**Kick-off: driverless pallet stacker**

A logistics group wants driverless stacker forklifts to move and stack pallets in its own warehouses. It will run them itself, and its own mechanics will repair them. We plan 300 a year. This is a middle-priced machine: repairs must be cheap, and looks come second.

**Work**
- 1,400 kg at 600 mm load centre, set down at heights up to 1,500 mm.
- Euro pallets, entered from the short side. Their openings are 100 mm high and run from 73 to 300 mm either side of the middle. Pallets may stand 50 mm out of line. In the rows they stand 100 mm apart.
- Laden: travel at 1 m/s or more, lift at 0.1 m/s or more, stop within 1 m.
- 40,000 lifts a year for ten years.

**Size**
- At most 1,100 mm wide, 1,950 mm long and 2,200 mm high when travelling.
- Turning radius at most 1,400 mm.
- At most 850 kg with its battery, because of upper floors.

**Site**
- Dry, level indoor floors with thresholds up to 10 mm.
- People walk in the same aisles. ISO 3691-4 applies in both directions of travel. The truck itself must not hide its warning lights from anyone behind it.
- It finds its way by markers on the walls, which are visible above head height.

**Power**
- Eight hours between charges.
- It charges itself at 24 V and 100 A. The dock's two contacts meet its right side, one above the other, 55 mm apart and centred 534 mm above the floor.

**Service**
- Wheels, rollers and battery must be changed with hand tools, without taking the frame apart.

Processes and suppliers are open.

The designer's answer:

**Where the wheels can go**

The load decides the layout. A counterbalanced truck has its front wheels at least 100 mm behind the fork heel, so the load's moment is 1,400 kg × 0.7 m = 980 kg m. An 850 kg truck would need its centre of mass 1.15 m behind those wheels just to balance. With forks of 1,150 mm, the length limit leaves 800 mm behind the heel. Legs outside the pallet would carry the load, but rows with 100 mm gaps have no room for them.

So the legs go into the pallet's openings, with the forks wrapped over them. Each fork is 180 mm wide and the pair measures 570 mm outside, which leaves 15 mm to the end of each opening. Lowered, the forks' tops stand at 90 mm. The price is a track of only 390 mm between the load rollers.

I put the roller bogies' pivots exactly under the load centre, so a centred load takes no weight off the drive wheel. Each of the four rollers carries 13.7 kN / 4 = 3.4 kN of payload plus a share of the truck, against a rating of 5.9 kN. Two rollers in a rocker let one climb 11 mm before the limiting screw touches.

Two driven wheels with fixed axles under the cabinet would drag sideways in every turn, because the load rollers are fixed too. I choose one steered drive wheel, with a sprung castor on each side to steady the cabinet. About the bogies, the bumper's corner sweeps 1,263 mm.

**A mast that stays below the lamps**

A single-stage mast would pass a 2,200 mm door, but it would always stand about 2 m high, right behind the lamps and the navigation camera. Two stages close to 1,447 mm, and the head stands clear above on a post.

Two rams raise the inner mast 800 mm and leaf chains double that, so the forks reach 1,690 mm. One central ram would stand where the carriage's cable loop hangs, so the rams go to the sides. Allowing 132 kg for carriage and forks and 90 kg for the inner mast, the rams push (2 × 1,532 + 90) × 9.81 = 30.9 kN. Two 35 mm plungers have 1,924 mm², which makes 161 bar from a 200 bar pack. Its 6.6 l/min raises the rams at 57 mm/s and the forks at 114 mm/s. Shut valves hold the load and gravity lowers it. Each chain pulls 7.5 kN and breaks at 48.9 kN.

The payload hangs 713 mm behind the chains. On carriage rollers 415 mm apart that gives 13.7 × 713 / (2 × 415) = 11.8 kN each, or about 12.4 kN with the forks' weight. Combined bearings rated 57 kN static take it. They are screwed to pivots that are welded in beforehand, so a worn one can be changed once the mast is drawn out. Their S355 tracks see 710 MPa; whether these last 400,000 lifts must be worked out, and may call for harder steel.

**Steel in the load path**

At 300 a year, laser-cut, bent and welded S355 needs no large tools. A leg is two 25 × 55 mm bars with 12 mm plates between them. Half the payload acts 693 mm behind the mast foot: 6.87 kN × 0.693 m / 62.5 cm³ = 76 MPa, or about 85 MPa with the truck's own share. A fork is 8 mm plate bent to a channel, with ribs along its lower edges. At the heel it sees 6.87 kN × 0.6 m / 35 cm³ = 118 MPa. It hangs by its walls between 20 mm heel plates, and nothing is welded across its stretched top.

The welds decide the life, not these averages. The mast feet therefore run out into the legs in a ground 24 mm radius, and a stiffener backs each outer channel's rear flange. I estimate 0.7 million rated loads at the worst weld, still to be tested.

Each fork ends in a wedge whose tip still finds the opening with the pallet 60 mm out of line. A camera on the carriage measures the pallet first, because no wedge will push 1,400 kg sideways.

**Driving and steering**

I reckon with 754 kg, the sum of my pieces. Laden that is 2,154 kg, and at 2% rolling resistance it needs 420 N. The 2.2 kW motor gives 128 N m through a 22:1 gearbox at the 230 mm wheel, or 1,110 N. Speed is held to 1 m/s laden and 1.5 m/s empty.

The brake's 16 N m becomes 3.1 kN at the tread, but grip limits it first. With 4 kN on the wheel and a friction of 0.5, a laden truck at 1.2 m/s needs 0.78 m to stop, plus reaction time, which leaves scanner and brake only 0.18 s. From its limit of 1 m/s it stops in 0.54 m, and they have 0.46 s.

With a high friction of 0.7, to be safe, turning the standing wheel takes about 0.7 × 4,000 N × 0.075 m / 4 = 53 N m. The 200 W servo gives 110 N m through 197:1, at 91°/s. At a 300 N m peak the ring gear's teeth carry 2.3 kN. With the 20° flank that loads the reducer's shaft with 2.46 kN. This uses up its 2.5 kN rating, and the teeth sit toward the shaft's end, so its bearings are to be tested at the peak, and the steering drive's current limit lowered if the supplier's rating there is less.

The whole drive hangs from one crossed roller bearing in a 20 mm plate. Welding would distort the bearing seat and the pinions' centres, so this plate is machined loose, in one set-up, and screwed to two shelves of the chassis.

**Seeing people past the forks**

Two safety scanners cover the front corners, and a rubber safety edge runs round the bumper. Forks first, a third scanner looks through an arch in the carriage plate, over the lowered forks. Between 10 and 150 mm of lift, forks or pallet cut its view, so the truck doesn't travel forks first there. Elsewhere it goes at 0.3 m/s in that direction. Any trip opens the brake's and the lowering valve's circuits through safety contacts, whatever the computer does.

**Covers, cables and power**

The large covers are vacuum-formed ABS, since 300 sets don't pay for injection moulds. Bumper and side panels are sheet steel that unscrews. The carriage's 9 mm cable hangs in a drag chain of 90 mm bend radius, ten times its diameter. The motor's cables loop over the steering axis.

A 24 V, 180 Ah lithium iron phosphate battery holds 4.3 kWh. My budget of 430 W for eight hours takes 3.4 kWh. Two copper bars on the right panel meet the dock (their silver plating isn't in the model yet), and a contactor keeps them dead until the truck has docked.

**Building and mending it**

The chassis is welded and painted first. Then come bogies and castors, drive plate and drive, rams and mast, hydraulics, deck and head, electrics and battery, and last the covers. Once the truck is jacked up, the drive wheel comes off with five screws. For the load rollers, limiting screw, set screw and pivot pin come out and the bogie drops from the leg; then the cross pins are driven out and the axles slide free. The forks must be up for this, and the valves alone must not hold them. So two loose props come with each truck, 400 mm lengths of 60 mm square steel tube, which aren't drawn in the model. They stand on the legs near the carriage, and the forks are lowered over them until they touch; the forks' walls keep them from slipping out. The battery slides out forward, and two stop screws catch it while its weight is still over the tray. As the drive tread wears, a 2 mm shim comes out above each castor for every 2 mm lost, or the castors would take the wheel's grip. Somebody has to remember that, so the computer checks the tread, by the wheel's turns between wall markers, and parks the truck until a mechanic confirms at the console that the shims are out.

**Check against the brief**

- Payload: met by calculation, 118 MPa at the fork's heel against a yield of 355 MPa; proof load to be tested.
- Stacking height: met, 1,690 mm at the forks and so 1,590 mm under the pallet, for 1,500 mm.
- Pallet openings and rows: met, 570 mm over the forks, of 600 mm over the openings, and nothing beside the pallet.
- Pallets 50 mm out of line: the tips allow 60 mm but the forks behind them 15 mm, so the truck must line up by its camera first; entry with a heavy pallet to be tested.
- Travel and lift speed: met laden, 1 m/s cabinet first and 114 mm/s; forks first it only does 0.3 m/s, and I ask the buyer if that will do.
- Stopping within 1 m: to be tested, most of all on dusty floors; the delays of scanner and brake must first be summed against their 0.46 s.
- 400,000 lifts: estimated at 0.7 million for the welds; to be tested, as is wear of the roller tracks.
- Width, length, height: met with the forks down, about 970, 1,755 and 1,958 mm of 1,100, 1,950 and 2,200 mm; at full lift the mast stands 2,247 mm high, so the truck must lower it before a door.
- Turning radius: met, 1,263 of 1,400 mm.
- Mass: met, 754 of 850 kg by my sum; to be weighed.
- Thresholds: the bogies allow 11 mm, but laden and from a standstill this is missed. A square 10 mm edge then asks for about 2 × 3.4 kN × 0.92 = 6.3 kN at the rollers, against 2 kN of grip. Crossing at speed is to be tested. Larger rollers don't fit under the forks, so I ask the buyer: may ramps be laid at the thresholds?
- ISO 3691-4: to be tested. The narrow track makes sideways stability with a raised load the first test, and the tipping angle has to be worked out before it.
- Warning lights: met past mast and carriage, missed past raised forks. With the forks low, the head's status lamps stand above the mast. With the forks lifted more than about 900 mm, crosshead or carriage can hide these from behind, so two more stand out from the side panels. Even from the middle between the fork tips, the line to their domes passes 25 mm outside the carriage and 20 mm outside the panel. Raised forks, each 70 mm thick, can still hide both side lamps at once from an eye in the middle, up to about 2 m behind the tips. Close behind the tips, the carriage can cover the head's lamps at the same time. So the carriage needs a lamp of its own, with its lines of sight drawn before release.
- Wall markers: the camera stands at about 1.9 m; navigation to be tested.
- Eight hours: to be tested; the budget takes 3.4 of 4.3 kWh.
- Dock: met, bars 55 mm apart and centred at 534 mm; their heating at 100 A is to be tested.
- Hand-tool service: met for wheels, load rollers and battery, with a jack, and a lifting table for the 52 kg battery. Missed for the mast's bearings, because the inner mast must first be hoisted out. Openings in the channels would cut the roller tracks; will the buyer accept a workshop hoist?
- Price: not costed, nor are repairs; both must be priced before release.

design.py (build123d, millimetres) builds the pieces and their assembly, and ends with product, the parts list, where each made piece names the folder of its shop programs. Its other words: bodies: what moves as one, the first standing still; joins: how the copies of a body hold; joints: a tree, each at 0 in the pose drawn; stops: copies that meet at the end of a range; couples: gears, screws, belts and cables; rolls: how it runs on the floor; cables: drawn only; order: each copy with the way it comes from, and how far; show: about six seconds of the product at work; along: threaded on before the wire is fixed; carries: the load of its use; yearly: how many are made in a year; spec: the ratings, loads, sizes and flows of such a product; drives: what moves each axis; tools: tool points with their payload. Part 1 of 5:

FILE: design.py
"""Slim driverless pallet stacker for 1,400 kg, with a two-stage mast and one steered drive wheel."""

import functools
import math
from collections import namedtuple

from build123d import *

# x points to the red cover, y to the left. Frame plates are drawn about the truck's datum, mast and carriage lowered.

# ---- Lift
PAYLOAD = 1400
STROKE = 800  # of the rams; the chains double it
MAST_UP = 50
LOAD_CENTRE = 600

# ---- Legs and load rollers
LEG_Y, LEG_BAR, LEG_GAP = 195, 25, 90  # 570 over the forks, for the openings of a Euro pallet EN 13698-1, which end 300 from its middle
LEG_LOW, LEG_TOP = 23, 78
LEG_ROOT, LEG_BOX_END, LEG_END, LEG_TIP = 140, -610, -840, -1125
PLATE = 8  # most frame plates
LEG_PLATE_T, LEG_BEVEL = 12, 7
BOGIE_X, BOGIE_Z, TANDEM = -720, 48, 104  # under the load centre, so that the load takes no weight off the drive wheel
ROLLER_D, ROLLER_W, ROLLER_CORE = 76, 70, 60
AXLE_D, AXLE_PIN, BUSH_D, SHIM = 20, (4, 40), 23, 1
ROCKER_Y, PIN_GROOVE = ROLLER_W / 2 + SHIM + 0.2, 17
ROLLER_BEARING = (20, 47, 14)  # 6204
LIMITER, LIMITER_D, LIMITER_HOLE = (-25, -12), 8, 14  # the screw that keeps a lifted bogie near level; a step of 11 mm leaves it unloaded
SILL_X = (20, 100)
MAST_FOOT_Y, MAST_FOOT_W = LEG_Y + LEG_GAP / 2 + LEG_BAR, 90
FOOT_TAIL_R, FOOT_TAIL_END, FOOT_BEVEL = 24, 3, 18  # a mast foot runs out into its leg, and is bevelled for the weld

# ---- Mast
MAST_X = 65
CHANNEL_W, CHANNEL_H, CHANNEL_T = 100, 40, 12
MAST_FRONT = MAST_X + CHANNEL_W / 2
OUTER_Y, INNER_Y, CARRIER_Y = 350, 304, 258  # outer faces of outer mast, inner mast and roller plates
OUTER_TOP, INNER_LOW, INNER_TOP = 1380, 85, 1385
MAST_ROLLERS_Z, CARRIAGE_ROLLERS_Z = (125, 555), (125, 540)  # 12.4 kN on a roller at rated load, 710 MPa on its track
GUIDE_D, GUIDE_SPAN, PIVOT_HOLE = 75.3, (5, 32), 25  # combined bearings; their rings' faces are measured from the plate that carries them
PIVOT_SPIGOT, PIVOT_SEAT = 4, 5  # a pivot's seat in the inner mast is blind, because the carriage's side rollers run on the web behind it
SIDE_ROLLER_D, SIDE_ROLLER_W, SIDE_ROLLER_PIN, SIDE_PLAY = 22, 14, 8, 0.5  # shims under its pin set it to the web as welded
SIDE_ROLLER_AT = OUTER_Y - CHANNEL_T - INNER_Y - SIDE_PLAY - SIDE_ROLLER_D / 2
JOURNAL_D, JOURNAL_END, HUB_PITCH, HUB_CAP = 40, 25, 30, 3.5  # a bearing is screwed to its pivot once that is welded in and painted
POCKET = (SIDE_ROLLER_W / 2 + 3, SIDE_ROLLER_D / 2 + 1)  # half the sides of the room that the side roller takes in the pivot
CROSSHEAD_W, CROSSHEAD_H, CROSSHEAD_Y = 80, 50, 400
TIE_Z = (335, 395)
HEAD_TIE_W, HEAD_TIE_H, HEAD_TIE_SUNK = 25, 80, 5  # between the outer mast's head and the bulkhead
STIFFENER_W, STIFFENER_T, STIFFENER_L = 30, 18, 180  # behind an outer channel's root, flush with the mast foot's rear face
SEAT_W, SEAT_D, SEAT_TOP = 50, 55, 300
RAM_Y = OUTER_Y + SEAT_D / 2
RAM_D, RAM_ROD, RAM_BORE, RAM_TOP = 50, 35, 40, 1372
RAM_SPIGOT, SPIGOT_HOLE, RAM_PORT, RAM_LOCK = 16, 17, 76, 8
BALL_SEAT_H = 9  # spherical washers DIN 6319 at both ends let a ram follow the mast's sway
RAM_FOOT = SEAT_TOP + BALL_SEAT_H
ROD_SHOULDER, ROD_PLAY, ROD_COUNTERBORE = 40, 0.5, 25  # of the shoulder screw that keeps the crosshead on a rod
CLAMP_Z, CLAMP_H, CLAMP_PITCH = 1294, 20, 68
CLAMP_BORE, CLAMP_DRAW = RAM_D + 0.8, 3  # drawn out fore and aft: laden and at full lift, the barrel sways by 3 mm
SHEAVE_X, SHEAVE_Z, SHEAVE_D, CHAIN_Y, CHAIN_D = 45, 1318, 90, 185, 14
SHEAVE_BEARING = (25, 47, 30)  # SL04 5005
SHEAVE_GAP, SHEAVE_CHEEK, CHAIN_TRACK = 31, 10, 22  # the track is 1.08 times the pins of a leaf chain BL534
PIN_FLANGE, PIN_FLANGE_T, PIN_LOCK = 52, 5, 20  # a screw through its flange keeps a sheave's pin from turning
CHAIN_R = (SHEAVE_D + CHAIN_D) / 2
LUG_Z, LUG_PITCH, ANCHOR_BAR_Z = (1205, 1235), 48, (270, 300)
DRAG_X, DRAG_R, DRAG_D, DRAG_LOOP_Z = 70, 90, 20, 265  # the drag chain to the carriage hangs in a loop across the mast
DRAG_ENDS_Z, DRAG_END_L, DRAG_PITCH, DRAG_FACE = (1160, 290), 30, 37, DRAG_R + DRAG_D / 2 + 1  # on frame and carriage
HANGER_T, HANGER_SCREWS_Z = 12, (1245, 1269)

# ---- Carriage and forks
HEEL, CARRIAGE_BACK, FACE_T, CARRIER_T = -120, -30, 12, 15
FORK_L, FORK_W, FORK_H, FORK_TOP, FORK_NOSE = 1150, 180, 70, 90, 100
BEND_R = 18  # inside radius of bent 8 mm plate
CARRIAGE_Y, SHOULDER_Y, KNEE_Z, CARRIAGE_TOP = 340, 262, 315, 507
FORK_LOW, FORK_TIP = FORK_TOP - FORK_H, HEEL - FORK_L
TONGUE_W, TONGUE_L, TONGUE_DIP, NOSE_T = 84, 60, 20, 12  # the nose leads a pallet in from 60 mm to either side
HEEL_PLATE_T, HEEL_PLATE_LOW, HEEL_LOW, RIB = 20, FORK_LOW + 14, FORK_LOW + 4, (600, 8, 36)
FACE_LOW = FORK_TOP + 14  # a fork hangs by its walls between two heel plates, and nothing is welded across its top
ARCH_Y, ARCH_Z = 78, 135  # the rear scanner looks through the carriage plate, over the lowered forks
CONDUIT, CONDUIT_X = 8, (LEG_END - 10, -40)  # for the tip sensors' leads
CONDUIT_Z = FORK_LOW + RIB[2] + CONDUIT / 2
TIP_SENSOR_X, NOSE_NOTCH, PALLET_CAMERA_Z = -1135, (80, 36), 240  # a tip sensor looks out through the notch
HEEL_EYE = (50, 128)  # it looks through the arch, and meets a pallet's deck both on the floor and on the forks

# ---- Cabinet frame
WALL_Y = OUTER_Y - PLATE
BULKHEAD_X = 127
BULKHEAD_FACE = BULKHEAD_X + PLATE
BED_Z, BED_Y, BED_TONGUE = (300, 320), 325, 110  # the drive plate is machined by itself, and screwed onto two shelves of the chassis
SHELF_Z, SHELF_Y = (BED_Z[0] - 15, BED_Z[0]), 210
BED_SCREWS = [(x, y) for x in (205, 300) for y in (232, 300)]
BED_GLAND = (154, 185)  # the leads to the mast's foot go down through the drive plate here, 70 mm behind the pinions
GUSSET_Y, GUSSET_CABLE = LEG_Y - LEG_GAP / 2 - LEG_BAR, (BED_GLAND[1], 262)
BED_ARCH = BED_Z[1] + 4
ROOF_Z, ROOF_FRONT = 1357, 290
TRAY_Z, TRAY_X, TRAY_T, TRAY_BAR = 765, (137, 335), 8, (12, 25)
TRAY_BAR_Z = TRAY_Z - TRAY_T - TRAY_BAR[1] / 2
TRAY_SHIM_T, TRAY_SCREWS = 2, [(x, 725) for x in (160, 305)]  # the tray goes in with play, which is shimmed
POST_L, POST_D = 55, 20  # the welded posts that panels and covers are screwed to
STAY_Y, STAY_W = 175, 20

# ---- Drive unit
DRIVE_X, WHEEL_D, WHEEL_W = 257, 230, 75
WHEEL_PCD, WHEEL_PILOT, WHEEL_FLANGE = 80, 50, 20
HELICAL, BEVEL, LAYSHAFT_Y = 3.5, 6.3, 72  # 22 : 1
MODULE, RING_TEETH, BACKLASH, PLANETARY = 2, 130, 0.15, 50
GEAR_Z, GEAR_BORE = (276, 296), 70
Pinion = namedtuple("Pinion", "teeth bore hub length key key_length screw washer pilot")
STEER_PINION = Pinion(33, 20, 36, 36, 6, 32, 6, (6.4, 25, 1.5), 60)  # 197 : 1 with the reducer
ENCODER_PINION = Pinion(26, 14, 26, 30, 5, 25, 5, (5.5, 18, 1.5), 40)
SERVO_Y, ENCODER_Y = (s * MODULE * (RING_TEETH + gear.teeth) / 2 for s, gear in ((-1, STEER_PINION), (1, ENCODER_PINION)))
SLEW = (115, 240, 28)  # bore, outside, width
SLEW_SEAT, SLEW_RELIEF = SLEW[1] + 0.1, 186  # only the outer ring lies on the seat; the inner one is 178 across
SLEW_Z, SLEW_INNER_PCD, SLEW_OUTER_PCD, SLEW_HOLES, SLEW_HUB = 317, 139, 217, 12, 160
ADAPTER_Z, ADAPTER_H, ADAPTER_D = SLEW_Z + SLEW[2], 22, 200
MOTOR_Z = ADAPTER_Z + ADAPTER_H
MOTOR_D, MOTOR_L, MOTOR_PILOT, MOTOR_PCD, MOTOR_SHAFT, FLANGE_T = 160, 233, 90, 182, 19, 12
BRAKE_Z, BRAKE_D, BRAKE_L, BRAKE_PCD, ENCODER_PITCH = MOTOR_Z + MOTOR_L, 128, 57.4, 112, 66
FOOT_FLANGE, REDUCER_PCD, ENCODER_SCREWS = 8, 100, [(x, y) for x in (-39, 39) for y in (-18, 18)]
REDUCER_L, SERVO_L, SERVO_PCD = 105, 125, 70
SERVO_PILOT, SERVO_SHAFT = (50, 3), (14, 30)  # diameter and length, as on every servo of frame 60
STEER, STOP_R, STOP_ANGLE, HOME_R = 100, 148, 112, 138  # the stops are met 5 degrees past the range
STOP_D, STOP_L, STOP_TIGHT = 16, 56, 0.04
CASTER_Y, CASTER_H, CASTER_D, CASTER_TRAIL = 275, 165, 125, 40
CASTER_SCREWS = [(x, y) for x in (-52.5, 52.5) for y in (-40, 40)]
CASTER_PLATE, CASTER_SHIM_T, CASTER_SHIMS = (136, 108), 2, 3  # a shim comes out for each 2 mm worn off the drive wheel's tread
PEDESTAL_Z = CASTER_H + CASTER_SHIMS * CASTER_SHIM_T
PACK, TANK, BUFFER = (243, 270), (150, 130), (30, 20)
PACK_SCREWS = [(x, y) for x in (-89, 89) for y in (-38, 38)]
PACK_TIES = [(x, y) for x in (-49, 49) for y in (-51, 51)]  # through motor flange and valve block into the tank

# ---- Skirt, bumper and side panels
SIDE, SHEET, PANEL_REAR = 408, 3, 35
SKIRT_FRONT, SKIRT_FLAT, SKIRT_SLANT, SKIRT_R, SKIRT_Z = 410, 200, 11, 70, (88, 272)
SKIRT_SIDE_SCREWS, SKIRT_FRONT_SCREWS = (155, 243), (116, 209)
CAMERA_Z, CAMERA_PITCH = 246, 104
CARRIER_Z, BUMPER_T, BUMPER_OUT, BUMPER_R = (72, 82), 4, 52, 100
BAND_LOW, EDGE_W, EDGE_SEAM = 44, 23, 250
BUMPER_SCREWS = [(x, s * y) for x, y in ((90, 432), (238, 432), (432, 230)) for s in (-1, 1)]
SCANNER_OUT, SCANNER_Z, SCANNER_W, SCANNER_TOP, GUARD_Z = 42, 102, 60, 126, 146
SCANNER_SCREWS, SCANNER_TILT, SCANNER_LEAD_Z = [(-14, 84), (14, 104)], 1.5, 95  # the second screw stands in a slot, which levels the scan by 2.5 degrees either way
REAR_SCANNER_Z = FORK_TOP + 5  # it scans 20 over the lowered forks, and under the load, which travels 200 up
LEAD_WAY = 20  # the hole behind a scanner's bracket, which clears its grommet
SEAM = 2
PANEL_EDGE = [(120, 1254), (224, 1232), (250, 274)]
PANEL_SCREWS = [(190, z) for z in (299, 704, 1212)]
PANEL_LAMP = (110, 1130)  # seen from behind past mast and carriage, at any height of the forks
CONTACT, CONTACT_BLOCK, CONTACT_BAR, CONTACT_PITCH = (148, 534), (144, 100, 8), (124, 26, 14), 55
CONTACT_SCREWS, CONTACT_STUDS, SLEEVE_HOLE, BAR_THREAD = (-50, 50), (-8, 36), 10.2, 11
SLEEVE_L, SLEEVE_PROUD = 16, 0.3  # block and pad are faced, so that bar and lug always meet the brass sleeve
TERMINAL_PAD, PAD_X = (92, 28, SLEEVE_L - SLEEVE_PROUD - CONTACT_BLOCK[2]), 23  # it stands through a window in the panel and holds a lug 5 mm off the steel
LUG_PALM, LUG_BARREL, LUG_REACH = (17, 3), 12, 33  # 35 mm2
DOCK_SENSORS, SENSOR_PITCH, SENSOR_EYE = [(112, 408), (181, 408)], 22, 22

# ---- Red cover and deck
COVER_T, COVER_Y, COVER_FRONT, COVER_BOW, COVER_R, COVER_DRAFT = 3.5, 408.75, 428, 1400, 72, 1.5
SHOULDER_Z, SETBACK, SHOULDER_R = (1165, 1232), 42, 90
RECESS, RECESS_LOW, RECESS_Y, RECESS_R = 10, 468, (205, 262), 65
RIM_Z, RIM_SLOPE, RIM_GAP = 1390, 12, 0.5  # the deck's rim, at its rear edge
COVER_REAR = PANEL_EDGE[0][0]
RIM_LEVEL = COVER_REAR + 24  # behind this the cover's rim is level
COVER_SCREW, HOLDER_SCREW, COVER_FORK, LUG_Y, LUG_T, LUG_SCREW_Z = (200, 1340), (200, 1304), (280, 335), 240, 6, 1308
DECK_T, DECK_TOP, DECK_BROW, DECK_FALL = 4, ROOF_Z + POST_L + 4, 318, 38
DECK_LAP = COVER_T + 0.7  # the deck stands inside the cover's rim, so that the cover slides off straight forward
DECK_SCREWS = [(x, s * y) for x, y in ((165, 215), (255, 215)) for s in (-1, 1)]
STOP_BUTTON, BUTTON_HOLE = (184, 325), 22.5

# ---- Post, console and head
MAST_POST_X, MAST_POST, FOOT_Z, FOOT_T = 215, (100, 60, 4), DECK_TOP + 2, 12
PILLARS, PILLAR_D, HARNESS_HOLE = [(x, y) for x in (192, 262) for y in (-75, 75)], 22, 25
CONSOLE_X, CONSOLE_Z, CONSOLE_LEAN = 295, 1420, 4
CONSOLE_W, CONSOLE_H, CONSOLE_D, CONSOLE_R, CONSOLE_T = 330, 356, 42, 32, 3
CONSOLE_GAP, FOAM_W, FOAM_T = 2.2, 4, 3  # the shell stands on foam tape, squeezed by a good quarter
SCREEN_Z, SCREEN, SCREEN_BODY = 206, (260, 190), (280, 208)
SCREEN_SCREWS = [(y, SCREEN_Z + z) for y in (-133, 133) for z in (-85, 85)]
KEYS_Y, KEYS_Z = (-108, -54, 0, 54, 108), 44
CHEEK_Y, CHEEK_T, CHEEK_REAR, CHEEK_TOP = 120, 3, (166, 197), 1770
SOCKET, SOCKET_PITCH = (222, 1489), 34
SMALL_SOCKET = (SOCKET[0], SOCKET[1] - 34)
HEAD_Z, HEAD_T, HOOD_T, HOOD_DRAFT = 1820, 4, 3, 4
HOOD_X, HOOD_Y, HOOD_H = (215, 420), 208, 134
WING_X, WING_Y = (148, 312), 288
VENT_W, VENT_H, VENT_PITCH, VENT = 6, 80, 16, (360, 56)  # three slots in each side of the hood
HOOD_SCREWS = [(180, y) for y in (-250, -100, 100, 250)]
HEAD_EYE_Z, LENS_Y, SLOT_Y, SPEAKER_Y = 76, -120, -52, 95
STATUS_LAMP, FRONT_LAMP_X, SIDE_LAMP = (266, 246), 372, (172, 1872)
PENDANT_RISE, HOLDER_T = 147, 6  # above the cover's side screw

# ---- Electrics
BATTERY, BATTERY_X = (190, 600, 260), 237
BATTERY_SCREWS = [(y, TRAY_BAR_Z) for y in (-170, 170)]  # from the front, through its lip
BATTERY_STOP, BATTERY_LUG = (225, 800), 8  # its rear lugs meet two screws after 69 mm, while its weight is still over the tray
LOOM_Y, LOOM_D, LOOP_D, CLIP_TAB = 326, 35, 25, 10  # the looms run down beside the battery, so that it slides out between them
HOSE_D, HOSE_CLIP = 12, (-140, 400)  # holds the long hose to the bulkhead
LOOP_Y, LOOP_Z = -70, 708  # the clip from which the drive unit's cables loop over the steering axis
BOSS_L, BACKPLATE_T, BACKPLATE_Y, BACKPLATE_Z = 16, 8, 338, (1040, 1337)
BACKPLATE_X = BULKHEAD_FACE + BOSS_L
BACKPLATE_SCREWS = [(y, z) for y in (-322, 322) for z in (1056, 1322)]
DEVICES = {  # y, z, width, height, depth, on the backplate
    "Traction drive": (-215, 1108, 160, 116, 62), "Steering drive": (-55, 1108, 90, 110, 40), "Converter": (75, 1108, 90, 100, 36),
    "Pump drive": (225, 1108, 130, 116, 56), "Computer": (-210, 1288, 170, 90, 66), "Network switch": (-55, 1288, 70, 84, 24),
    "Safety controller": (232, 1288, 116, 90, 78),
}
SWITCHGEAR = {  # on the bulkhead
    "Main fuse": (-270, 670, 90, 40, 36), "Main contactor": (-270, 590, 64, 62, 70), "Charge contactor": (-270, 490, 64, 62, 70),
    "Control fuse": (-160, 670, 48, 32, 24), "Steering fuse": (-160, 620, 48, 32, 24), "Precharge relay": (-160, 570, 56, 36, 34),
}
BOARD, BOARD_SIZE, BOARD_T, BOARD_STANDOFF = (80, 1288), (120, 80), 1.6, 8
BOARD_HOLES = [(x, y) for x in (-55, 0, 55) for y in (-35, 35)]
BOARD_PLUGS = {"supply": (-40, -28), "inputs": (-25, 28), "contactor": (-16, -28), "lamps": (18, -28), "precharge": (40, -28)}
LIMITS = [(-110, TIE_Z[0] + 30), (-70, TIE_Z[1] + STROKE - 10)]
GLAND = (DRAG_R, 1222)  # of the carriage's cable
WIRE_X, WIRE_Y = 5, -52
WIRE_SCREWS = [(60, WIRE_Y + y) for y in (-62, 62)]
JUNCTION_PITCH = 96
HEAD_UNITS = {"Navigation camera": (355, -92, 120, 70), "Speaker": (362, SPEAKER_Y, 96, 56), "Head hub": (275, 0, 110, 50)}  # x, y, width, depth

# ---- Standard parts
PITCH = {3: 0.5, 4: 0.7, 5: 0.8, 6: 1, 8: 1.25, 10: 1.5, 12: 1.75, 16: 2}
CLEAR = {3: 3.4, 4: 4.5, 5: 5.5, 6: 6.6, 8: 9, 10: 11, 12: 13.5, 16: 17.5}
FINE_PITCH = {8: 1, 16: 1.5}  # of proximity switches to IEC 60947-5-2, and of cable glands
KEY_SIZE = {3: 2.5, 4: 3, 5: 4, 6: 5, 8: 6, 10: 8, 12: 10}
CAP_HEAD = {3: 5.5, 4: 7, 5: 8.5, 6: 10, 8: 13, 10: 16, 12: 18}
WASHER = {5: (5.3, 10, 1), 6: (6.4, 12, 1.6)}  # ISO 7089
HEXAGON_HEAD = {8: (13, 5.3)}
BUTTON_HEAD = {3: (5.7, 1.65, 2), 4: (7.6, 2.2, 2.5), 5: (9.5, 2.75, 3), 6: (10.5, 3.3, 4), 8: (14, 4.4, 5)}

FORE, AFT, LEFT, RIGHT, UP, DOWN = (1, 0, 0), (-1, 0, 0), (0, 1, 0), (0, -1, 0), (0, 0, 1), (0, 0, -1)
SIDES = (-1, 1)  # right, left
CUT, KEEP = Mode.SUBTRACT, Mode.INTERSECT


# ==== Features: each works on the part that is being built

def tan(degrees):
    return math.tan(math.radians(degrees))


def polar(r, degrees):
    return r * math.cos(math.radians(degrees)), r * math.sin(math.radians(degrees))


def ring_of(pcd, count, start=0):
    return [polar(pcd / 2, start + 360 * k / count) for k in range(count)]


def across(axis, at):
    """The plane square to an axis. Its sketch reads (y, z) for X, (x, z) for Y and (x, y) for Z."""
    return {"X": Plane.YZ.offset(at), "Y": Plane.XZ.offset(-at), "Z": Plane.XY.offset(at)}[axis]


def corner_arcs(points):
    """The way round corners (u, v) or (u, v, radius): one point for a sharp corner, three for a round one."""
    way = []
    for before, corner, after in zip([points[-1], *points], points, [*points[1:], points[0]]):
        p, r = Vector(*corner[:2]), corner[2] if len(corner) > 2 else 0
        if not r:
            way.append([p])
            continue
        a, b = (Vector(*before[:2]) - p).normalized(), (Vector(*after[:2]) - p).normalized()
        half = math.acos(a.dot(b)) / 2
        way.append([p + a * (r / math.tan(half)), p + (a + b).normalized() * (r / math.sin(half) - r), p + b * (r / math.tan(half))])
    return way


def outline(points, plane=Plane.XY):
    way = corner_arcs(points)
    with BuildSketch(plane) as sketch:
        with BuildLine():
            for here, ahead in zip(way, [*way[1:], way[0]]):
                if len(here) == 3:
                    ThreePointArc(*here)
                if (here[-1] - ahead[0]).length > 1e-6:
                    Line(here[-1], ahead[0])
        make_face()
    return sketch.sketch


def rectangle(u0, u1, v0, v1, r=0):
    return [(u0, v0, r), (u1, v0, r), (u1, v1, r), (u0, v1, r)]


def centred(u, v, w, h, r=0):
    return rectangle(u - w / 2, u + w / 2, v - h / 2, v + h / 2, r)


def both_sides(half, k=1):
    """An outline from its half: coordinate k is mirrored."""
    return [*half, *[tuple(-v if i == k else v for i, v in enumerate(p)) for p in reversed(half)]]


def plate(axis, a, b, points, mode=Mode.ADD):
    """An outline extruded from a to b along an axis."""
    extrude(outline(points, across(axis, min(a, b))), abs(b - a), dir={"X": FORE, "Y": LEFT, "Z": UP}[axis], mode=mode)


def block(x0, x1, y0, y1, z0, z1, r=0, mode=Mode.ADD):
    plate("Z", z0, z1, rectangle(x0, x1, y0, y1, r), mode)


def rods(axis, a, b, d, spots=((0, 0),), mode=Mode.ADD):
    with BuildSketch(across(axis, min(a, b))) as sketch:
        with Locations(*spots):
            Circle(d / 2)
    extrude(sketch.sketch, abs(b - a), dir={"X": FORE, "Y": LEFT, "Z": UP}[axis], mode=mode)


def holes(axis, a, b, d, spots=((0, 0),)):
    rods(axis, a, b, d, spots, CUT)


def slot(axis, a, b, d, centre, play, degrees=0):
    """A hole drawn out by play to both sides."""
    with BuildSketch(across(axis, min(a, b))) as sketch:
        with Locations(centre):
            SlotCenterToCenter(2 * play, d, rotation=degrees)
    extrude(sketch.sketch, abs(b - a), dir={"X": FORE, "Y": LEFT, "Z": UP}[axis], mode=CUT)


def tapped(axis, a, b, d, spots=((0, 0),)):
    """Blind threads from a to b, drilled three pitches deeper."""
    holes(axis, a, b, d, spots)
    holes(axis, a, b + math.copysign(3 * PITCH[d], b - a), round((d - PITCH[d]) * 20) / 20, spots)


def drilled(point, way, d, depth):
    """A hole through a curved or slanted wall, reaching as far to both sides of the point."""
    with Locations(seat(point, way)):
        Cylinder(d / 2, 2 * depth, mode=CUT)


def turned(points, mode=Mode.ADD, at=Plane.XY):
    """A profile (r, z) revolved about the z axis of a plane."""
    section = Plane(at.origin, at.x_dir, -at.y_dir)
    revolve(outline(points, section), Axis(at.origin, at.z_dir), mode=mode)


def sleeve(bore, outside, z0, z1, edge=0.0):
    """The profile of a ring, with its edges chamfered."""
    a, b, e = bore / 2, outside / 2, edge
    if not e:
        return [(a, z0), (b, z0), (b, z1), (a, z1)]
    inner = [(a + e, z1), (a, z1 - e), (a, z0 + e), (a + e, z0)] if bore else [(0, z1), (0, z0)]
    return [(b - e, z0), (b, z0 + e), (b, z1 - e), (b - e, z1), *inner]


def bent(path, t):
    """The section of a strip bent along a path (u, v, radius); its metal lies to the left of the path."""
    ways = [(Vector(*b[:2]) - Vector(*a[:2])).normalized() for a, b in zip(path, path[1:])]
    far = []
    for p, a, b in zip(path, [ways[0], *ways], [*ways, ways[-1]]):
        q = Vector(*p[:2]) + Vector(-a.Y - b.Y, a.X + b.X) * (t / (1 + a.dot(b)))
        far.append((q.X, q.Y, p[2] - math.copysign(t, a.cross(b).Z)) if len(p) > 2 else (q.X, q.Y))
    return [*path, *reversed(far)]


def seat(point, way, toward=None):
    """A place whose z axis points the given way."""
    return Location(Plane(point, toward, way) if toward else Plane(origin=point, z_dir=way))


def spot(place, point):
    return tuple((place * Pos(*point)).position)


def gear_teeth(teeth, z):
    """The outline of a spur gear with 20 degree involute flanks and a tooth on +x."""
    pitch = MODULE * teeth / 2
    base, root, tip = pitch * math.cos(math.radians(20)), pitch - 1.25 * MODULE, pitch + MODULE
    involute = lambda r: math.tan(a := math.acos(min(base / r, 1))) - a
    half = lambda r: math.degrees((math.pi * MODULE / 2 - BACKLASH) / (2 * pitch) + involute(pitch) - involute(r))
    foot = max(root, base)
    flank = (foot, (2 * foot + tip) / 3, tip)
    step = 360 / teeth
    with BuildLine() as tooth:
        for s in SIDES:
            ThreePointArc(*[polar(r, s * half(r)) for r in flank])
            if root < foot:
                Line(polar(root, s * half(foot)), polar(foot, s * half(foot)))
        Line(polar(tip, -half(tip)), polar(tip, half(tip)))
        Line(polar(root, half(foot)), polar(root, step - half(foot)))
    rim = Wire([edge.rotate(Axis.Z, k * step) for k in range(teeth) for edge in tooth.edges()])
    return Pos(0, 0, z) * Face(rim)


# ==== Chassis: one weldment of S355

def leg_bar(points):
    with BuildPart() as bar:
        plate("Y", -LEG_BAR / 2, LEG_BAR / 2, [(LEG_ROOT, LEG_LOW), (LEG_ROOT, LEG_TOP), *points])
        holes("Y", -LEG_BAR, LEG_BAR, AXLE_D, [(BOGIE_X, BOGIE_Z)])
    return bar.part


def make_outer_leg_bar():
    """Runs on past the rollers as a nose, which catches the truck if it tips."""
    with BuildPart() as bar:
        add(leg_bar([(LEG_TIP, LEG_TOP, 12), (LEG_TIP, LEG_LOW + 12, 12), (LEG_END, LEG_LOW)]))
        holes("Z", BOGIE_Z, LEG_TOP, 8, [(BOGIE_X, 0)])  # set screw for the pivot
    return bar.part


def make_inner_leg_bar():
    with BuildPart() as bar:
        add(leg_bar([(LEG_END, LEG_TOP, 8), (LEG_END, LEG_LOW, 8)]))
        holes("Y", -LEG_BAR, LEG_BAR, LIMITER_D, [(BOGIE_X + LIMITER[0], BOGIE_Z + LIMITER[1])])
    return bar.part


def make_leg_plate():
    """It lies flush between the bars, so its long edges are bevelled for the welds."""
    with BuildPart() as leg_plate:
        block(LEG_BOX_END, LEG_ROOT, -LEG_GAP / 2, LEG_GAP / 2, LEG_TOP - LEG_PLATE_T, LEG_TOP)
        chamfer(leg_plate.edges().filter_by(Axis.X).group_by(Axis.Z)[-1], LEG_BEVEL)
    return leg_plate.part


def make_leg_end():
    with BuildPart() as end:
        block(0, PLATE, -LEG_GAP / 2, LEG_GAP / 2, LEG_LOW + 5, LEG_TOP - 5)
    return end.part


def make_sill():
    half = LEG_Y - LEG_GAP / 2 - LEG_BAR
    with BuildPart() as sill:
        block(*SILL_X, -half, half, LEG_LOW, LEG_TOP)
        tapped("Z", LEG_TOP, LEG_TOP - 15, 6, WIRE_SCREWS)
    return sill.part


def make_mast_foot():
    """The left one. Both bevels are welded full, and the weld is run out at the tail and ground into the radius"""
    tip, root, out, b = CARRIAGE_BACK + 3, MAST_FOOT_Y, MAST_FOOT_Y + MAST_FOOT_W, FOOT_BEVEL
    with BuildPart() as foot:
        plate("Z", LEG_LOW, LEG_TOP, [(tip, root), (LEG_ROOT, root), (LEG_ROOT, out), (tip + FOOT_TAIL_R, out),
                                      (tip + FOOT_TAIL_R, root + FOOT_TAIL_END, FOOT_TAIL_R), (tip, root + FOOT_TAIL_END)])
        for z, inward in ((LEG_LOW, b), (LEG_TOP, -b)):
            plate("X", tip, LEG_ROOT, [(root, z), (root + b, z), (root, z + inward)], CUT)
    return foot.part


def channel(z0, z1):
    w, h, t = CHANNEL_W / 2, CHANNEL_H, CHANNEL_T
    plate("Z", z0, z1, both_sides([(w, 0), (w, h), (w - t, h), (w - t, t)], 0))


def make_outer_channel():
    with BuildPart() as upright:
        channel(LEG_TOP, OUTER_TOP)
        holes("Y", 0, CHANNEL_T, 6, [(s * CLAMP_PITCH / 2, CLAMP_Z) for s in SIDES])
    return upright.part


def make_mast_stiffener():
    """Shares the leg's thrust with the channel's rear flange. Its mitred end is welded full to the foot and ground flush"""
    with BuildPart() as stiffener:
        plate("Y", -STIFFENER_W / 2, STIFFENER_W / 2, [(0, 0), (0, STIFFENER_L), (-STIFFENER_T, STIFFENER_L), (-STIFFENER_T, STIFFENER_T)])
    return stiffener.part


def make_mast_head_tie():
    """Holds the free edge of the channel's front flange to bulkhead and roof plate; it lies sunk, and the grooves are welded full"""
    gap, top, inner = BULKHEAD_X - MAST_FRONT, OUTER_TOP - HEAD_TIE_SUNK, OUTER_Y - CHANNEL_H + HEAD_TIE_SUNK
    with BuildPart() as tie:
        block(-gap / 2, gap / 2, inner, inner + HEAD_TIE_W, top - HEAD_TIE_H, top)
    return tie.part


def make_ram_seat():
    with BuildPart() as ram_seat:
        plate("Z", CARRIER_Z[1], SEAT_TOP, centred(0, 0, SEAT_W, SEAT_D))
        turned([(0, SEAT_TOP), (SPIGOT_HOLE / 2, SEAT_TOP), (SPIGOT_HOLE / 2, SEAT_TOP - 20), (0, SEAT_TOP - 20 - 0.3 * SPIGOT_HOLE)], CUT)
        holes("X", -SEAT_W, SEAT_W, 8, [(0, SEAT_TOP - RAM_LOCK)])
        tapped("Y", SEAT_D / 2, SEAT_D / 2 - 16, 8, [(0, z) for z in SKIRT_SIDE_SCREWS])
    return ram_seat.part


def make_side_wall():
    front = TRAY_X[1] - 5
    with BuildPart() as wall:
        plate("Y", 0, PLATE, [(MAST_FRONT, LEG_TOP), (LEG_ROOT, LEG_TOP), (160, 190, 30), (front, 265, 20), (front, TRAY_Z + 15, 30),
                              (ROOF_FRONT, TRAY_Z + 95, 30), (ROOF_FRONT, ROOF_Z), (BULKHEAD_FACE + 40, ROOF_Z, 20),
                              (BULKHEAD_FACE + 6, OUTER_TOP), (MAST_FRONT, OUTER_TOP)])
        plate("Y", 0, PLATE, rectangle(160, 290, 365, 660, 30), CUT)  # hose and cable way
        plate("Y", 0, PLATE, rectangle(165, 250, 840, 1160, 30), CUT)
        holes("Y", 0, PLATE, CLEAR[8], TRAY_SCREWS)
        holes("Y", 0, PLATE, 8, [BATTERY_STOP])
    return wall.part


def device_screws(y, z, w, h, *_):
    """Two screws on a diagonal, through the ears of a case."""
    return [(y + s * (w / 2 + 6), z + s * (h / 2 - 12)) for s in SIDES]


HANGER_SCREWS = [(DRAG_FACE + HANGER_T / 2, z) for z in HANGER_SCREWS_Z]


def make_bulkhead():  # it runs down on both sides of the drive unit as gussets, which tie the legs' roots to the side walls
    span = ("X", BULKHEAD_X, BULKHEAD_FACE)
    with BuildPart() as bulkhead:
        plate(*span, both_sides([(GUSSET_Y, BED_ARCH, 15), (GUSSET_Y, LEG_TOP), (WALL_Y, LEG_TOP), (WALL_Y, RIM_Z - 6)], 0))
        holes(*span, 12, [(s * GUSSET_CABLE[0], GUSSET_CABLE[1]) for s in SIDES])
        holes(*span, CLEAR[6], HANGER_SCREWS)
        holes(*span, CLEAR[12], [(s * CHAIN_Y + k * LUG_PITCH / 2, sum(LUG_Z) / 2) for s in SIDES for k in SIDES])
        holes(*span, 8, LIMITS)  # M8 x 1
        holes(*span, 5, [at for size in SWITCHGEAR.values() for at in device_screws(*size)])
        holes(*span, 16, [GLAND])  # M16 x 1.5, for a cable gland
        holes(*span, 6, [(LOOP_Y, LOOP_Z - LOOP_D / 2 - CLIP_TAB), (HOSE_CLIP[0], HOSE_CLIP[1] + HOSE_D / 2 + CLIP_TAB)])
    return bulkhead.part


BED_FRONT = [(360, BED_Y, 15), (SKIRT_FRONT - SHEET, STAY_Y + 20, 15)]
BED_BOLTS, BED_GLANDS = [(x, s * y) for s in SIDES for x, y in BED_SCREWS], [(BED_GLAND[0], s * BED_GLAND[1]) for s in SIDES]
BUFFER_STUDS, HOME_SWITCH = [(PACK[0] + x, PACK[1] + y) for x, y in PACK_SCREWS], (DRIVE_X + HOME_R, 0)
STOP_PINS = [(DRIVE_X + x, y) for x, y in (polar(STOP_R, s * STOP_ANGLE) for s in SIDES)]
CAMERA_GLAND = (365, -132)


def make_drive_shelf():
    """The left one. Both are welded in from below while they are screwed to a jig, which keeps their tops in one plane"""
    span, front, arm = ("Z", *SHELF_Z), SKIRT_FRONT - SHEET, STAY_Y - STAY_W / 2 - 8
    with BuildPart() as shelf:
        plate(*span, [(BULKHEAD_FACE, SHELF_Y), (front - 75, SHELF_Y, 20), (front - 40, arm, 10), (front, arm), (front, STAY_Y + 20, 15), (360, WALL_Y, 15),
                      (BULKHEAD_FACE, WALL_Y)])
        holes(*span, 12, BED_SCREWS)
        holes(*span, 10, BUFFER_STUDS)  # clear the buffers' studs
    return shelf.part


def make_drive_plate():
    """Carries the whole steered drive; its tongue reaches into the bulkhead's arch"""
    span, top, shoulder = ("Z", *BED_Z), BED_Z[1], BULKHEAD_FACE + 2
    with BuildPart() as bed:
        plate(*span, both_sides([(BULKHEAD_X, BED_TONGUE), (shoulder, BED_TONGUE + 10), (shoulder, BED_Y), *BED_FRONT]))
        holes(*span, SLEW_RELIEF, [(DRIVE_X, 0)])
        holes(*span, CLEAR[12], BED_BOLTS)
        holes("Z", SLEW_Z, top, SLEW_SEAT, [(DRIVE_X, 0)])  # seat of the slewing bearing
        holes(*span, 8, [(DRIVE_X + x, y) for x, y in ring_of(SLEW_OUTER_PCD, SLEW_HOLES, 15)])
        for v, gear, screws_at in ((SERVO_Y, STEER_PINION, ring_of(REDUCER_PCD, 4, 45)), (ENCODER_Y, ENCODER_PINION, ENCODER_SCREWS)):
            holes(*span, gear.pilot, [(DRIVE_X, v)])
            holes(*span, 6, [(DRIVE_X + x, v + y) for x, y in screws_at])
        holes(*span, 8, BUFFER_STUDS)
        holes(*span, 8, [HOME_SWITCH])  # M8 x 1
        holes(*span, 16, [*BED_GLANDS, CAMERA_GLAND])  # M16 x 1.5, for cable glands
        holes(*span, STOP_D, STOP_PINS)
    return bed.part


def make_steering_stop_pin():  # pressed into the drive plate
    with BuildPart() as pin:
        turned(sleeve(0, STOP_D + STOP_TIGHT, 0, STOP_L, 1))
    return pin.part


def make_tray_bar():  # stiffens the tray's front edge and takes the screws of battery and cable clips
    front, top = TRAY_X[1], TRAY_Z - TRAY_T
    with BuildPart() as bar:
        block(front - TRAY_BAR[0], front, -LOOM_Y + 10, LOOM_Y - 10, top - TRAY_BAR[1], top)
        holes("X", front - TRAY_BAR[0], front, 8, BATTERY_SCREWS)
        holes("X", front - TRAY_BAR[0], front, 6, [(s * (LOOM_Y - LOOM_D / 2 - CLIP_TAB), TRAY_BAR_Z) for s in SIDES])
    return bar.part


def make_caster_pedestal():
    r = BEND_R + PLATE
    with BuildPart() as pedestal:
        plate("Y", -55, 55, bent([(-95, SHELF_Z[0]), (-95, PEDESTAL_Z, r), (95, PEDESTAL_Z, r), (95, SHELF_Z[0])], PLATE))
        holes("Z", PEDESTAL_Z, PEDESTAL_Z + PLATE, 8, CASTER_SCREWS)
    return pedestal.part


def make_caster_shim():
    with BuildPart() as shim:
        plate("Z", 0, CASTER_SHIM_T, centred(0, 0, *CASTER_PLATE, 10))
        holes("Z", 0, CASTER_SHIM_T, CLEAR[8], CASTER_SCREWS)
    return shim.part


def make_skirt_stay():
    with BuildPart() as stay:
        block(-STAY_W, 0, -STAY_W / 2, STAY_W / 2, CARRIER_Z[1], SHELF_Z[0])
        holes("X", -STAY_W, 0, 8, [(0, z) for z in SKIRT_FRONT_SCREWS])
    return stay.part


def make_roof_plate():
    span = ("Z", ROOF_Z - PLATE, ROOF_Z)
    with BuildPart() as roof:
        plate(*span, rectangle(BULKHEAD_FACE, ROOF_FRONT, -WALL_Y, WALL_Y))
        holes(*span, CLEAR[10], PILLARS)
        holes(*span, 40, [(MAST_POST_X, 0), *[(STOP_BUTTON[0], s * (STOP_BUTTON[1] - 12)) for s in SIDES]])
    return roof.part


def make_pillar():  # carries the sensor post through the deck
    with BuildPart() as pillar:
        turned(sleeve(CLEAR[10], PILLAR_D, 0, FOOT_Z - ROOF_Z, 0.5))
    return pillar.part


def make_panel_post():
    with BuildPart() as post:
        turned(sleeve(0, POST_D, 0, POST_L, 0.5))
        tapped("Z", POST_L, POST_L - 16, 6)
    return post.part


def make_cover_pin():  # the cover's fork slides over it
    with BuildPart() as pin:
        turned(sleeve(0, POST_D, 0, POST_L - 4, 1))
    return pin.part


def make_backplate_boss():
    with BuildPart() as boss:
        turned(sleeve(0, POST_D, 0, BOSS_L, 0.5))
        holes("Z", 0, BOSS_L, 6)
    return boss.part


def make_cover_lug():
    top = ROOF_Z - PLATE
    with BuildPart() as lug:
        plate("Y", -15, 15, bent([(0, LUG_SCREW_Z - 14), (0, top, BEND_R + LUG_T), (-105, top)], LUG_T))
        holes("X", -LUG_T, 0, 6, [(0, LUG_SCREW_Z)])
    return lug.part


def skirt_line(out=0.0):
    """The plan of the skirt's outside from right to left, moved outward by out."""
    side, front = SIDE + out, SKIRT_FRONT + out
    flat = SKIRT_FLAT + out * tan(SKIRT_SLANT / 2)
    half = [(PANEL_REAR, -side), (front - (side - flat) * tan(SKIRT_SLANT), -side, SKIRT_R + out), (front, -flat, 60 + out)]
    return both_sides(half)


def bumper_line(rear=PANEL_REAR):
    side = SIDE + BUMPER_OUT
    return both_sides([(rear, -side), (SKIRT_FRONT + BUMPER_OUT, -side, BUMPER_R)])


def make_bumper_carrier():
    with BuildPart() as carrier:
        plate("Z", *CARRIER_Z, skirt_line(38) + skirt_line(-SHEET)[::-1])
        for s in SIDES:
            block(PANEL_REAR, MAST_X + 35, s * (MAST_FOOT_Y + MAST_FOOT_W), s * SIDE, *CARRIER_Z)
            block(SKIRT_FRONT - 30, SKIRT_FRONT, s * STAY_Y - 16, s * STAY_Y + 16, *CARRIER_Z)
        holes("Z", *CARRIER_Z, 8, BUMPER_SCREWS)
    return carrier.part


def make_scanner_riser():
    with BuildPart() as riser:
        block(SILL_X[0] - PLATE, SILL_X[0], -24, 24, LEG_TOP - 25, REAR_SCANNER_Z + SCANNER_TOP - 6)
        holes("X", 0, SILL_X[0], LEAD_WAY, [(0, REAR_SCANNER_Z + SCANNER_LEAD_Z)])
    return riser.part


def make_drive_guard():  # closes the drive unit's space toward the mast
    top = BED_ARCH + SHEET
    with BuildPart() as guard:
        plate("Y", -GUSSET_Y, GUSSET_Y, bent([(BULKHEAD_X, top), (SILL_X[1], top, 2 * SHEET + 1), (SILL_X[1], LEG_LOW + 7)], SHEET))
    return guard.part


def make_battery_tray():
    r, y = 10 + TRAY_T, WALL_Y - TRAY_SHIM_T
    with BuildPart() as tray:
        plate("X", *TRAY_X, bent([(y, TRAY_Z - 60), (y, TRAY_Z, r), (-y, TRAY_Z, r), (-y, TRAY_Z - 60)], TRAY_T))
        holes("Y", -y, y, 8, TRAY_SCREWS)
    return tray.part


def make_tray_shim():  # slips down over the tray's screws
    (rear, z), (front, _) = TRAY_SCREWS
    with BuildPart() as shim:
        plate("Y", 0, TRAY_SHIM_T, rectangle(rear - 18, front + 18, z - 18, z + 20, 4))
        for x, _ in TRAY_SCREWS:
            slot("Y", 0, TRAY_SHIM_T, CLEAR[8], (x, z - 12), 12, 90)
    return shim.part


# ==== Load roller bogies

def make_rocker():
    drop, (pin, height) = ROLLER_D / 2 - BOGIE_Z, AXLE_PIN
    low, high = drop - height / 2, drop + height / 2
    with BuildPart() as rocker:
        plate("Z", 0, PLATE, both_sides([(TANDEM / 2 + 22, low, 16), (TANDEM / 2 + 22, high, 16), (TANDEM / 2 - 12, high, 10), (14, 25, 20)], 0))
        holes("Z", 0, PLATE, BUSH_D)
        holes("Z", 0, PLATE, AXLE_D, [(s * TANDEM / 2, drop) for s in SIDES])
        holes("Z", 0, PLATE, LIMITER_HOLE, [(s * LIMITER[0], LIMITER[1]) for s in SIDES])
        holes("Y", low, high, pin, [(s * TANDEM / 2, PLATE / 2) for s in SIDES])
    return rocker.part


def make_roller_axle():  # g6: it slides out of rockers and bearings once its two spring pins are driven out
    end = ROCKER_Y + PLATE
    with BuildPart() as axle:
        turned(sleeve(0, AXLE_D - 0.02, -end, end, 0.6))
        holes("Y", -AXLE_D, AXLE_D, AXLE_PIN[0], [(0, s * (end - PLATE / 2)) for s in SIDES])
    return axle.part


def make_bogie_pin():  # a set screw stands in its groove
    end, groove = LEG_GAP / 2 + LEG_BAR, (LEG_GAP + LEG_BAR) / 2
    with BuildPart() as pin:
        turned(sleeve(0, AXLE_D - 0.05, -end, end, 1))
        turned(sleeve(PIN_GROOVE, AXLE_D, groove - 4.5, groove + 4.5), CUT)
    return pin.part


# ==== Inner mast

def make_inner_channel():
    with BuildPart() as upright:
        channel(INNER_LOW, INNER_TOP)
        holes("Y", 0, PIVOT_SEAT, PIVOT_HOLE, [(0, z) for z in MAST_ROLLERS_Z])
    return upright.part


def make_crosshead():
    span, rams = ("Z", INNER_TOP, INNER_TOP + CROSSHEAD_H), [(MAST_X, s * RAM_Y) for s in SIDES]
    with BuildPart() as crosshead:
        plate(*span, centred(MAST_X, 0, CROSSHEAD_W, 2 * CROSSHEAD_Y))
        holes(*span, CLEAR[16], rams)
        holes("Z", INNER_TOP - BALL_SEAT_H + ROD_SHOULDER - ROD_PLAY, span[2], ROD_COUNTERBORE, rams)
    return crosshead.part


def make_crosshead_ear():
    top, front = INNER_TOP + CROSSHEAD_H, MAST_X + CROSSHEAD_W / 2
    with BuildPart() as ear:
        plate("Y", 0, PLATE, [(8, top + 12, 14), (46, top + 12, 10), (56, top, 6), (front, top), (front, INNER_TOP), (46, INNER_TOP, 5),
                              (46, INNER_TOP - 52, 8), (22, INNER_TOP - 52, 8), (8, INNER_TOP - 28, 15)])
        holes("Y", 0, PLATE, 8, [(27, top - 15)])
    return ear.part


def make_mast_tie():
    with BuildPart() as tie:
        block(MAST_FRONT, MAST_FRONT + PLATE, 8 - INNER_Y, INNER_Y - 8, *TIE_Z)
    return tie.part


def make_sheave_cheek():
    top = INNER_TOP - SHEAVE_Z
    with BuildPart() as cheek:
        plate("Y", 0, SHEAVE_CHEEK, [(-15, top), (45, top), (30, -32, 22), (-30, -32, 22), (-30, 25, 20)])
        holes("Y", 0, SHEAVE_CHEEK, SHEAVE_BEARING[0])
        holes("Y", 0, SHEAVE_CHEEK, 6, [(0, PIN_LOCK)])
    return cheek.part


def make_sheave():
    bore, w, r = SHEAVE_BEARING[1] / 2 - 0.01, SHEAVE_BEARING[2] / 2 - 0.5, SHEAVE_D / 2
    with BuildPart() as sheave:
        turned(both_sides([(bore, w - 0.5), (bore + 0.5, w), (r + 6, w), (r + 7, w - 1), (r + 7, CHAIN_TRACK / 2), (r, CHAIN_TRACK / 2)]))
    return sheave.part


SHEAVE_GRIP = SHEAVE_GAP + 2 * SHEAVE_CHEEK + 0.6

def make_sheave_pin():  # a sliding fit; the groove for its circlip DIN 471 25 x 1.2 is 1.5 wide for 1.3
    r, z, rim, back = SHEAVE_BEARING[0] / 2 - 0.02, SHEAVE_GRIP, PIN_FLANGE / 2, -PIN_FLANGE_T
    with BuildPart() as pin:
        turned([(0, back), (rim - 0.5, back), (rim, back + 0.5), (rim, 0), (r, 0), (r, z), (11.95, z), (11.95, z + 1.5), (r, z + 1.5), (r, z + 4),
                (r - 1, z + 5), (0, z + 5)])
        holes("Z", back, 0, CLEAR[6], [(0, -PIN_LOCK)])
    return pin.part


def make_ram_clamp():
    with BuildPart() as clamp:
        plate("Z", 0, CLAMP_H, centred(0, 0, CLAMP_PITCH + 16, SEAT_D))
        slot("Z", 0, CLAMP_H, CLAMP_BORE, (0, 0), CLAMP_DRAW)
        holes("Y", -SEAT_D, SEAT_D, CLEAR[6], [(s * CLAMP_PITCH / 2, CLAMP_H / 2) for s in SIDES])
    return clamp.part


def make_anchor_lug():
    with BuildPart() as lug:
        block(SHEAVE_X + CHAIN_R - 20, BULKHEAD_X, -38, 38, *LUG_Z)
        holes("Z", *LUG_Z, CLEAR[16], [(SHEAVE_X + CHAIN_R, 0)])
        tapped("X", BULKHEAD_X, BULKHEAD_X - 26, 12, [(s * LUG_PITCH / 2, sum(LUG_Z) / 2) for s in SIDES])
    return lug.part


def drag_screws(k):
    """(x, z) of the screws of the drag chain's end on the frame (0) or on the carriage (1)."""
    return [(DRAG_X + s * DRAG_PITCH / 2, DRAG_ENDS_Z[k] + DRAG_END_L / 2) for s in SIDES]


def make_drag_hanger():  # its arm passes over the mast tie at full lift
    rear, front, (low, high) = DRAG_X - 26, DRAG_X + 26, HANGER_SCREWS_Z
    with BuildPart() as hanger:
        plate("Y", DRAG_FACE, DRAG_FACE + HANGER_T, [(rear, DRAG_ENDS_Z[0], 6), (front, DRAG_ENDS_Z[0], 6), (front, low - 12, 10), (BULKHEAD_X, low - 12),
                                                     (BULKHEAD_X, high + 12), (rear, high + 12, 40)])
        holes("Y", DRAG_FACE, DRAG_FACE + HANGER_T, 5, drag_screws(0))
        tapped("X", BULKHEAD_X, BULKHEAD_X - 15, 6, HANGER_SCREWS)
    return hanger.part


# ==== Carriage

def make_fork():
    """A channel that wraps over the leg, with a tongue that dips into the pallet."""
    w, r, low, end = FORK_W / 2, BEND_R + PLATE, FORK_LOW, FORK_TIP + FORK_NOSE
    with BuildPart() as fork:
        plate("X", end, CARRIAGE_BACK, bent([(w, low), (w, FORK_TOP, r), (-w, FORK_TOP, r), (-w, low)], PLATE))
        plate("Y", -w, w, [(end, low), (end + 220, low), (end, low + 14)], CUT)
        plate("Y", -TONGUE_W / 2, TONGUE_W / 2, bent([(end, FORK_TOP), (FORK_TIP + TONGUE_L, FORK_TOP, r), (FORK_TIP, FORK_TOP - TONGUE_L * tan(TONGUE_DIP))], PLATE))
        plate("Z", low, FORK_TOP, centred(FORK_TIP, 0, 2 * NOSE_NOTCH[0], NOSE_NOTCH[1], 12), CUT)
        holes("Z", FORK_TOP - PLATE, FORK_TOP, 3, [(TIP_SENSOR_X, s * SENSOR_PITCH / 2) for s in SIDES])
    return fork.part


def make_fork_nose():
    """A wedge under the tongue, which covers the ends of the fork's walls; its two prongs lie between them"""
    w, end = FORK_W / 2, FORK_TIP + FORK_NOSE
    top = FORK_TOP - TONGUE_L * tan(TONGUE_DIP) - PLATE * math.cos(math.radians(TONGUE_DIP))
    with BuildPart() as nose:
        plate("Z", top - NOSE_T, top, both_sides([(FORK_TIP, TONGUE_W / 2 + 3, 6), (end - 10, w, 20), (end, w), (end, w - PLATE), (end + 30, w - PLATE),
                                                  (end + 30, w - 26, 4), (end - 20, w - 50, 10)]))
    return nose.part


def make_carriage_plate():
    span, (y, z) = ("X", HEEL, HEEL + FACE_T), HEEL_EYE
    with BuildPart() as face:
        plate(*span, both_sides([(ARCH_Y, ARCH_Z, 15), (ARCH_Y, FACE_LOW), (CARRIAGE_Y, FACE_LOW), (CARRIAGE_Y, KNEE_Z, BEND_R), (SHOULDER_Y, CARRIAGE_TOP)], 0))
        plate(*span, rectangle(-ARCH_Y, ARCH_Y, 340, 450, 30), CUT)
        plate(*span, centred(0, PALLET_CAMERA_Z, 88, 24, 8), CUT)
        holes(*span, 3, [(y + s * SENSOR_PITCH / 2, z + SENSOR_EYE) for s in SIDES])
        holes(*span, 3, [(s * CAMERA_PITCH / 2, PALLET_CAMERA_Z) for s in SIDES])
    return face.part


def make_carriage_side():
    depth = (CARRIAGE_BACK - HEEL) / 2
    with BuildPart() as side:
        plate("X", -depth, depth, bent([(SHOULDER_Y, CARRIAGE_TOP), (CARRIAGE_Y, KNEE_Z, BEND_R), (CARRIAGE_Y, HEEL_LOW)], FACE_T))
    return side.part


def heel_plate(head):
    """A fork's wall is welded to it all round; above, the weld fills the flare of the fork's bend to 4 mm under its top, and its ends are ground."""
    plate("Y", 0, HEEL_PLATE_T, [(HEEL + FACE_T, FACE_LOW), (HEEL, FACE_LOW), (HEEL, HEEL_PLATE_LOW, 15), (CARRIAGE_BACK, HEEL_PLATE_LOW), *head])


def make_heel_plate():  # takes the moment of a fork's inner wall
    with BuildPart() as heel:
        heel_plate([(CARRIAGE_BACK, CARRIAGE_TOP), (HEEL + FACE_T, CARRIAGE_TOP)])
    return heel.part


def make_outer_heel_plate():  # takes that of the outer wall, and stays behind the pallet
    face, top = HEEL + FACE_T, KNEE_Z + 70
    with BuildPart() as heel:
        heel_plate([(CARRIAGE_BACK, KNEE_Z - 30, 30), (face + 20, top, 10), (face, top)])
    return heel.part


def make_fork_rib():  # doubles the lower edge of a fork's wall, and fades out before the load centre
    (length, t, h), low = RIB, FORK_LOW
    with BuildPart() as rib:
        plate("Y", -t / 2, t / 2, [(CARRIAGE_BACK, low), (CARRIAGE_BACK, low + h), (CARRIAGE_BACK - length + 250, low + h), (CARRIAGE_BACK - length, low + 8),
                                   (CARRIAGE_BACK - length, low)])
    return rib.part


def make_fork_conduit():
    with BuildPart() as conduit:
        plate("X", *CONDUIT_X, centred(0, 0, CONDUIT, CONDUIT, 1))
        plate("X", *CONDUIT_X, centred(0, 0, CONDUIT - 2, CONDUIT - 2), CUT)
    return conduit.part


def make_carriage_top():
    with BuildPart() as top:
        block(HEEL, CARRIAGE_BACK, -SHOULDER_Y, SHOULDER_Y, CARRIAGE_TOP, CARRIAGE_TOP + PLATE)
    return top.part


def make_roller_plate():  # it stays clear of the fork
    rear, front = HEEL + FACE_T, MAST_X + 40
    low, high = CARRIAGE_ROLLERS_Z[0] - 40, CARRIAGE_ROLLERS_Z[1] + 40
    with BuildPart() as carrier:
        plate("Y", 0, CARRIER_T, [(rear, FACE_LOW + 46), (rear + 48, FACE_LOW, 30), (CARRIAGE_BACK + 10, FACE_LOW), (20, low), (front, low, 30), (front, high, 30),
                                  (20, high, 30), (20, CARRIAGE_TOP, 20), (rear, CARRIAGE_TOP)])
        holes("Y", 0, CARRIER_T, PIVOT_HOLE, [(MAST_X, z) for z in CARRIAGE_ROLLERS_Z])
    return carrier.part


def make_anchor_bar():
    x, half = SHEAVE_X - CHAIN_R, CARRIER_Y - CARRIER_T
    with BuildPart() as bar:
        block(CARRIAGE_BACK, CARRIAGE_BACK + 50, -half, half, *ANCHOR_BAR_Z)
        holes("Z", *ANCHOR_BAR_Z, CLEAR[16], [(x, s * CHAIN_Y) for s in SIDES])
        tapped("Z", ANCHOR_BAR_Z[1], ANCHOR_BAR_Z[1] - 10, 5, [(x, s * JUNCTION_PITCH / 2) for s in SIDES])
    return bar.part
